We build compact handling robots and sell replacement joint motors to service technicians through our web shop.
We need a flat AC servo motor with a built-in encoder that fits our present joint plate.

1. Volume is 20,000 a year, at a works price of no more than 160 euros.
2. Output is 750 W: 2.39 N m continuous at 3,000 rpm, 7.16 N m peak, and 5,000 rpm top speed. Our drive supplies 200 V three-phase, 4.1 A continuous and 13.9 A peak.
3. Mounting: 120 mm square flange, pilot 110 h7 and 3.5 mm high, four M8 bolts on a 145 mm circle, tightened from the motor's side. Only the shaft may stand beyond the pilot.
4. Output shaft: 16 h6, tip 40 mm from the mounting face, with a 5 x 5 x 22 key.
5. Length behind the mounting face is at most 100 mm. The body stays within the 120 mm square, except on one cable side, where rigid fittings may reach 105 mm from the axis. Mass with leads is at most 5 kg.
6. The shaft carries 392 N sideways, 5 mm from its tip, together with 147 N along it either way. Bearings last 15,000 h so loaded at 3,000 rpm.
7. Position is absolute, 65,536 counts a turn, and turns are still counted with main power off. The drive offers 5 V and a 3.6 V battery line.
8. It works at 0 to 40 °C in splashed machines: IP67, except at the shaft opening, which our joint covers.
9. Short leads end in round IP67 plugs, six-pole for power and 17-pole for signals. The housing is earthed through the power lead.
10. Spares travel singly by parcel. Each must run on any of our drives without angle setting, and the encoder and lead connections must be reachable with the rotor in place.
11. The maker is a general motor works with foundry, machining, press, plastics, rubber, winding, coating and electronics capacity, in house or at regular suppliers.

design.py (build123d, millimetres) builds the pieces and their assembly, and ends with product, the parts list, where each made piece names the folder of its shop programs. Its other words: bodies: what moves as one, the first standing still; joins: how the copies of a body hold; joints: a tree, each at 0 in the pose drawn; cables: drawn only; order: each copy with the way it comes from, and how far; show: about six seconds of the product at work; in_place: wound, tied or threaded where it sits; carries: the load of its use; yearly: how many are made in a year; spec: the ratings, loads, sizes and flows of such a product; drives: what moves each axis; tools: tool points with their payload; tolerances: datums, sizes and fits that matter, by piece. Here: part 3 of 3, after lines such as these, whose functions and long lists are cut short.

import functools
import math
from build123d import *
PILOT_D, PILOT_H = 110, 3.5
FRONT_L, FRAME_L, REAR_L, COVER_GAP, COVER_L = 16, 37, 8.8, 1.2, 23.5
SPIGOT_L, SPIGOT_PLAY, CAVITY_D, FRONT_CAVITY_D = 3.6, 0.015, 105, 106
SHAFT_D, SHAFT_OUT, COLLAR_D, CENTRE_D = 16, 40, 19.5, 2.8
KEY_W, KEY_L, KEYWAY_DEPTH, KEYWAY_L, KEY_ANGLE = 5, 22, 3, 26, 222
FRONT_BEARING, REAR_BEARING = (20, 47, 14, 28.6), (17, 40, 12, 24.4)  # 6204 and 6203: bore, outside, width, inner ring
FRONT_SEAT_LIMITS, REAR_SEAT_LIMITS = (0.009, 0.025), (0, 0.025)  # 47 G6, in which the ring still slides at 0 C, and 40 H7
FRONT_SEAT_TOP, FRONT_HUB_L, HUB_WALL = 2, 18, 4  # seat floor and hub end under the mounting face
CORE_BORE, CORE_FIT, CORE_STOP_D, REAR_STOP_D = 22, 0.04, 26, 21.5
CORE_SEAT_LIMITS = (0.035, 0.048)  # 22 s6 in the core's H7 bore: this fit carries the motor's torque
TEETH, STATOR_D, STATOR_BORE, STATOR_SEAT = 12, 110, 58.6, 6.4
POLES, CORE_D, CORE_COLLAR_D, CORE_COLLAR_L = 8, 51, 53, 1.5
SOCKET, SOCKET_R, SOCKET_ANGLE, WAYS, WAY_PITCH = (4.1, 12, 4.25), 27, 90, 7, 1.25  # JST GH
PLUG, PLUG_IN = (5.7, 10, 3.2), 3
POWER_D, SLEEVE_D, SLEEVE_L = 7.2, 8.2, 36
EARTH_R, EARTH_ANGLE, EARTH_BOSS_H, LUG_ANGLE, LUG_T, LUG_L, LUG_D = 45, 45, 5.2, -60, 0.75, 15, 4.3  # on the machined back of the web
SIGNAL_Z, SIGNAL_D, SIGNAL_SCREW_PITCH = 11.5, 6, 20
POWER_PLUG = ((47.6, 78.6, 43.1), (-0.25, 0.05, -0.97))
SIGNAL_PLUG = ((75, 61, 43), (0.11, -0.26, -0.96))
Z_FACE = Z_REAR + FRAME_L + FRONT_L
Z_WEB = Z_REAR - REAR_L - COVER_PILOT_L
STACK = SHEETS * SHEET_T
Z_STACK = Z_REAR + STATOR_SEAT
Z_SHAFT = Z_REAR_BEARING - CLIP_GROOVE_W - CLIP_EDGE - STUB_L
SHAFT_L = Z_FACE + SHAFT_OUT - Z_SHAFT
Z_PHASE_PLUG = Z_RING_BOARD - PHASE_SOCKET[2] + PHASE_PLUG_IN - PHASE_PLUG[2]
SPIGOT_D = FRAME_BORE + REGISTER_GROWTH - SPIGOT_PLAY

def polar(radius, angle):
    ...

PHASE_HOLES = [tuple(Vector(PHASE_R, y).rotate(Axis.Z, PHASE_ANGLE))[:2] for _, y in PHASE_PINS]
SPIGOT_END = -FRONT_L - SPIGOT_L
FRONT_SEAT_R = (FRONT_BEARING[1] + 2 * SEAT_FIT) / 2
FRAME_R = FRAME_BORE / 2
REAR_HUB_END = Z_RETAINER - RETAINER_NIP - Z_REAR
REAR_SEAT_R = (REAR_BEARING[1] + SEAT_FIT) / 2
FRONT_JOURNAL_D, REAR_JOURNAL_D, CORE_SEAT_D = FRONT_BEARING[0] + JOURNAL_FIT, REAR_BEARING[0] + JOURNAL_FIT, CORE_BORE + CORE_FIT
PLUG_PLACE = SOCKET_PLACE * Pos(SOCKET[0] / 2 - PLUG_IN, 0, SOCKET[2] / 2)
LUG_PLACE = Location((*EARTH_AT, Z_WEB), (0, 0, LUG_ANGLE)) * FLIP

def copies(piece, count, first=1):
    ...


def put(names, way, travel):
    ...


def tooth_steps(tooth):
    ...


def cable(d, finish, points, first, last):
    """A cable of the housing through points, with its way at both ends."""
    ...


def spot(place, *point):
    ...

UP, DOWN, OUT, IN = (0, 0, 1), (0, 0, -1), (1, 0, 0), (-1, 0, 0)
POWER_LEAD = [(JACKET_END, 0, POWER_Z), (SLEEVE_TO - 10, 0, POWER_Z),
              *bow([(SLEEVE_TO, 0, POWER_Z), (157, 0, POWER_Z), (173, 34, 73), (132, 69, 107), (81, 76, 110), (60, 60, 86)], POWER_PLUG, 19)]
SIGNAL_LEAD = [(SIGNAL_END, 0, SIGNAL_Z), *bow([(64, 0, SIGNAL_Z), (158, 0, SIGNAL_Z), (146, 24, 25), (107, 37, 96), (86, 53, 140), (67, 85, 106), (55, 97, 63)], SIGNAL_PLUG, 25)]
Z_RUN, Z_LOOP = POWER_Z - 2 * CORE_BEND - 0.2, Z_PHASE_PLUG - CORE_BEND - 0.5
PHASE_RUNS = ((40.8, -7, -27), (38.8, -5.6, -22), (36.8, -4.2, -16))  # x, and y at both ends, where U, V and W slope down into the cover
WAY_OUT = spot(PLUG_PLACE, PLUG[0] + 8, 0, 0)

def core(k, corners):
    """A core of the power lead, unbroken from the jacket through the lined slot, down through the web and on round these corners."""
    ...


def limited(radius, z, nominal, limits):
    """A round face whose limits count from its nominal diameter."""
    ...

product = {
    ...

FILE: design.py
    "tolerances": {  # the brackets are a transition fit in the frame, which keeps the rotor central and the shaft square to the flange
        "Stator frame": {"features": [{"at": [FRAME_R, 0, z], "size": "JS7"} for z in (SPIGOT_L / 2, FRAME_L - SPIGOT_L / 2)]},
        "Front bracket": {"features": [{"at": [SPIGOT_D / 2, 0, SPIGOT_END + SPIGOT_L / 2], "size": "js7"}, {"at": [PILOT_D / 2, 0, PILOT_H / 2], "size": "h7"},
                                       limited(FRONT_SEAT_R, -FRONT_HUB_L / 2, FRONT_BEARING[1], FRONT_SEAT_LIMITS)]},
        "Rear bracket": {"features": [{"at": [SPIGOT_D / 2, 0, SPIGOT_L / 2], "size": "js7"}, limited(REAR_SEAT_R, REAR_HUB_END - REAR_BEARING[2] / 2, REAR_BEARING[1], REAR_SEAT_LIMITS)]},
        "Shaft": {"features": [limited(CORE_SEAT_D / 2, Z_STACK + STACK / 2 - Z_SHAFT, CORE_BORE, CORE_SEAT_LIMITS), {"at": [-SHAFT_D / 2, 0, SHAFT_L - KEYWAY_L / 2], "size": "h6"}]},
        "Rotor core": {"features": [{"at": [CORE_BORE / 2, 0, STACK / 2], "size": "H7"}]}},
    "joints": [{"name": "shaft", "type": "hinge", "on": "housing", "moves": "rotor", "at": [0, 0, Z_FACE], "axis": list(UP)}],
    "drives": [{"joint": "shaft", "by": ["Coil-1", "Magnet-1"], "rated": 2.39, "peak": 7.16, "speed": 30000, "brake": False}],  # all twelve coils act on all sixteen magnets; one of each is named
    "tools": [{"on": "Shaft-1", "at": [0, 0, Z_FACE + SHAFT_OUT], "payload_kg": 15}],  # 147 N along the shaft
    "carries": [{"on": ["Shaft-1"], "newtons": 147}],
    # Supply, all from the drive in its cabinet, which has the fuses, the current limit and the winding's overload model, and whose contactor is the stop circuit:
    #   200 V three-phase, 4.1 A rated, 13.9 A peak: power plug, 4 x 1 mm2, U V W through the winding plug to the connection board and its twelve coils, earth to its own screw in the rear bracket
    #   5 V, 0.15 A: signal plug, to the encoder board: LED, opto encoder chip, controller and line driver, whose data pair goes back in the same lead
    #   3.6 V battery, 20 uA: signal plug, through a 1k resistor and a low-leakage diode to the turn sensors and the counter
    "cables": [
        cable(POWER_D, "black rubber", POWER_LEAD, OUT, POWER_PLUG[1]),
        cable(SIGNAL_D, "black rubber", SIGNAL_LEAD, OUT, SIGNAL_PLUG[1]),
        *[core(k, [(x, y0, Z_RUN), (x, y1, Z_LOOP), (*pin, Z_LOOP), (*pin, Z_PHASE_PLUG + 3)]) for k, ((x, y0, y1), pin) in enumerate(zip(PHASE_RUNS, PHASE_HOLES))],
        core(3, [spot(LUG_PLACE, LUG_L + 10, 0, Z_WEB - Z_RUN), spot(LUG_PLACE, LUG_L + 2.5, 0, LUG_D / 2), spot(LUG_PLACE, 6, 0, LUG_D / 2)]),
        cable(3.2, "grey plastic", [SIGNAL_LEAD[0], (38, 12, 11), (34, 31, 9), (18, 47, 7), (8, 49, 6), WAY_OUT], IN, (0, -1, 0)),  # six wires and the shield's drain, drawn as one bundle
        *[cable(0.8, finish + " plastic", [WAY_OUT, spot(PLUG_PLACE, PLUG[0], (k - WAYS // 2) * WAY_PITCH, 0)], (0, -1, 0), (0, -1, 0))
          for k, finish in enumerate(("red", "black", "orange", "white", "blue", "grey", "green"))]],
    "order": [
        *[{"group": f"tooth {t + 1}", "steps": tooth_steps(t)} for t in range(TEETH)],
        # The teeth slide together by their dovetails, round a mandrel that sizes the bore
        {"group": "wound ring", "steps": [{"put": ["@tooth 1"]}, *[put(f"@tooth {t + 1}", UP, 55) for t in range(1, TEETH)], put("Connection board-1", DOWN, 10), put("Winding socket-1", DOWN, 10)]},
        # At 200 C the frame is 0.3 wider than the ring, which drops on to its pin and shoulder; cold, it presses the twelve joints shut
        {"group": "stator", "steps": [
            {"put": ["Stator frame-1"]}, put("Dowel-1", UP, 10), put("Dowel-2", DOWN, 10), put("Clocking pin-1", DOWN, 10), put("@wound ring", UP, 60), {"put": ["Potting-1"], "in_place": "poured"}]},
        # The magnets go on unmagnetised, held by a comb that takes its angle from the keyway and sets pitch and offset
        # The banded rotor is then magnetised to eight poles from the same keyway, and balanced to G2.5 with putty in both recesses of the core
        {"group": "rotor", "steps": [
            {"put": ["Shaft-1"]}, put("Rotor core-1", DOWN, 60),
            *[put(name, DOWN, 30) for name in copies("Magnet", 2 * POLES)], {"put": ["Rotor band-1"], "in_place": "wound"},
            put(["Front bearing inner ring-1", "Front bearing outer ring-1"], UP, 65)]},
        {"group": "power outlet", "steps": [{"put": ["Power outlet plate-1"]}, put("Cable gland-1", OUT, 25), put("Sleeve-1", OUT, 20)]},
        # The lead's cores are drawn through slot and web while the bracket is open, so that no wire crosses the joint when the motor is closed
        # The retainer is screwed down in the open too; the shaft is then pressed into the inner ring, which a tube backs through the lip
        {"group": "rear end", "steps": [
            {"put": ["Rear bracket-1"]}, put("Web grommet-1", DOWN, 8), put("Outlet gasket-1", OUT, 20), put("@power outlet", OUT, 25), put(copies("Power outlet screw", 2), OUT, 15),
            put(["Rear bearing inner ring-1", "Rear bearing outer ring-1"], UP, 20), put("Bearing retainer-1", UP, 10), put(copies("Retainer screw", 3), UP, 15),
            put("O-ring-2", UP, 10), put("@rotor", UP, 35), put("Circlip-1", DOWN, 15), put("Clocking pin-2", (*polar(1, KEY_ANGLE), 0), 10)]},
        {"group": "hub", "steps": [{"put": ["Encoder hub-1"]}, put("Hub shim-1", UP, 10)]},
        {"group": "board", "steps": [{"put": ["Encoder board-1"]}, put("Board socket-1", DOWN, 8), put(["Photodiode array-1", "Fixed grating-1"], UP, 8)]},
        {"group": "cover", "steps": [
            {"put": ["Encoder cover-1"]}, put("Cable bush-1", OUT, 15), put("Encoder outlet plate-1", OUT, 15), put(copies("Lock washer", 2, 2), OUT, 10), put(copies("Encoder outlet screw", 2), OUT, 15),
            {"put": ["Cable tie-1"], "in_place": "tied"}]},
        {"put": ["Front bracket-1"]}, put("Shim-1", DOWN, 25), put("Wave washer-1", DOWN, 25), put("O-ring-1", DOWN, 10), put("@stator", DOWN, 20),
        put("@rear end", DOWN, 105), put(copies("Tie bolt", 4), DOWN, 65),  # the shaft is guided between centres, so that the magnets can't strike the bore
        put("Magnetic shield-1", DOWN, 15), put("Encoder base-1", DOWN, 15), put("Encoder LED-1", DOWN, 15),
        put("@hub", DOWN, 15), put("Hub screw-1", DOWN, 15),  # a depth gauge from the base's rim to the shaft's end picks the shim
        # With the shaft turning in its own bearings, the disc is nudged until its centring ring runs true within 0.004 (45 arc seconds), and cured there
        put("Code disc-1", DOWN, 15), put("Turn-count magnet-1", DOWN, 15),
        # The board is shifted on its pegs until the chip's signals show it within 0.03 of the tracks, then screwed tight and bonded
        put("@board", DOWN, 10), put(copies("Encoder screw", 3), DOWN, 25), put("Board plug-1", (0, 1, 0), 10),
        put("Earth terminal-1", DOWN, 15), put("Lock washer-1", DOWN, 15), put("Earth screw-1", DOWN, 15), put("Winding plug-1", DOWN, 15),  # each crimped on its cores, in the open
        # Phasing: direct current from U to V and W draws the rotor to its electrical zero, and the controller stores that count in its EEPROM
        put("Cover gasket-1", DOWN, 25), put("@cover", DOWN, 25), put(copies("Cover screw", 4), DOWN, 30),
        put("Shaft cover-1", UP, 45), put(copies("Shaft cover screw", 3), UP, 12), put("Key-1", (*polar(1, KEY_ANGLE), 0), 10),
        put(["Power plug-1", "Signal plug-1"], (0, 1, 0), 30)],  # each is wired to its lead and clamped on the jacket
    "show": [{"move": {"shaft": 90}, "seconds": 0.8}, {"move": {"shaft": -90}, "seconds": 1}, {"move": {"shaft": 180}, "seconds": 1},
             {"move": {"shaft": 1260}, "seconds": 2.4, "steady": True}, {"move": {"shaft": 1440}, "seconds": 0.8}],
    "spec": {"grams": 4200, "volts": 200, "watts": 750, "mates": [["Front bracket-1", "PCD 145"]],
             "ip": 67,  # for all but the shaft's gap, which the driven machine covers
             "loads": [{"on": "Shaft-1", "newtons": 392, "way": [1, 0, 0], "at": [0, 0, Z_FACE + SHAFT_OUT - 5]}, {"joint": "shaft", "newton_metres": 7.16}]}}
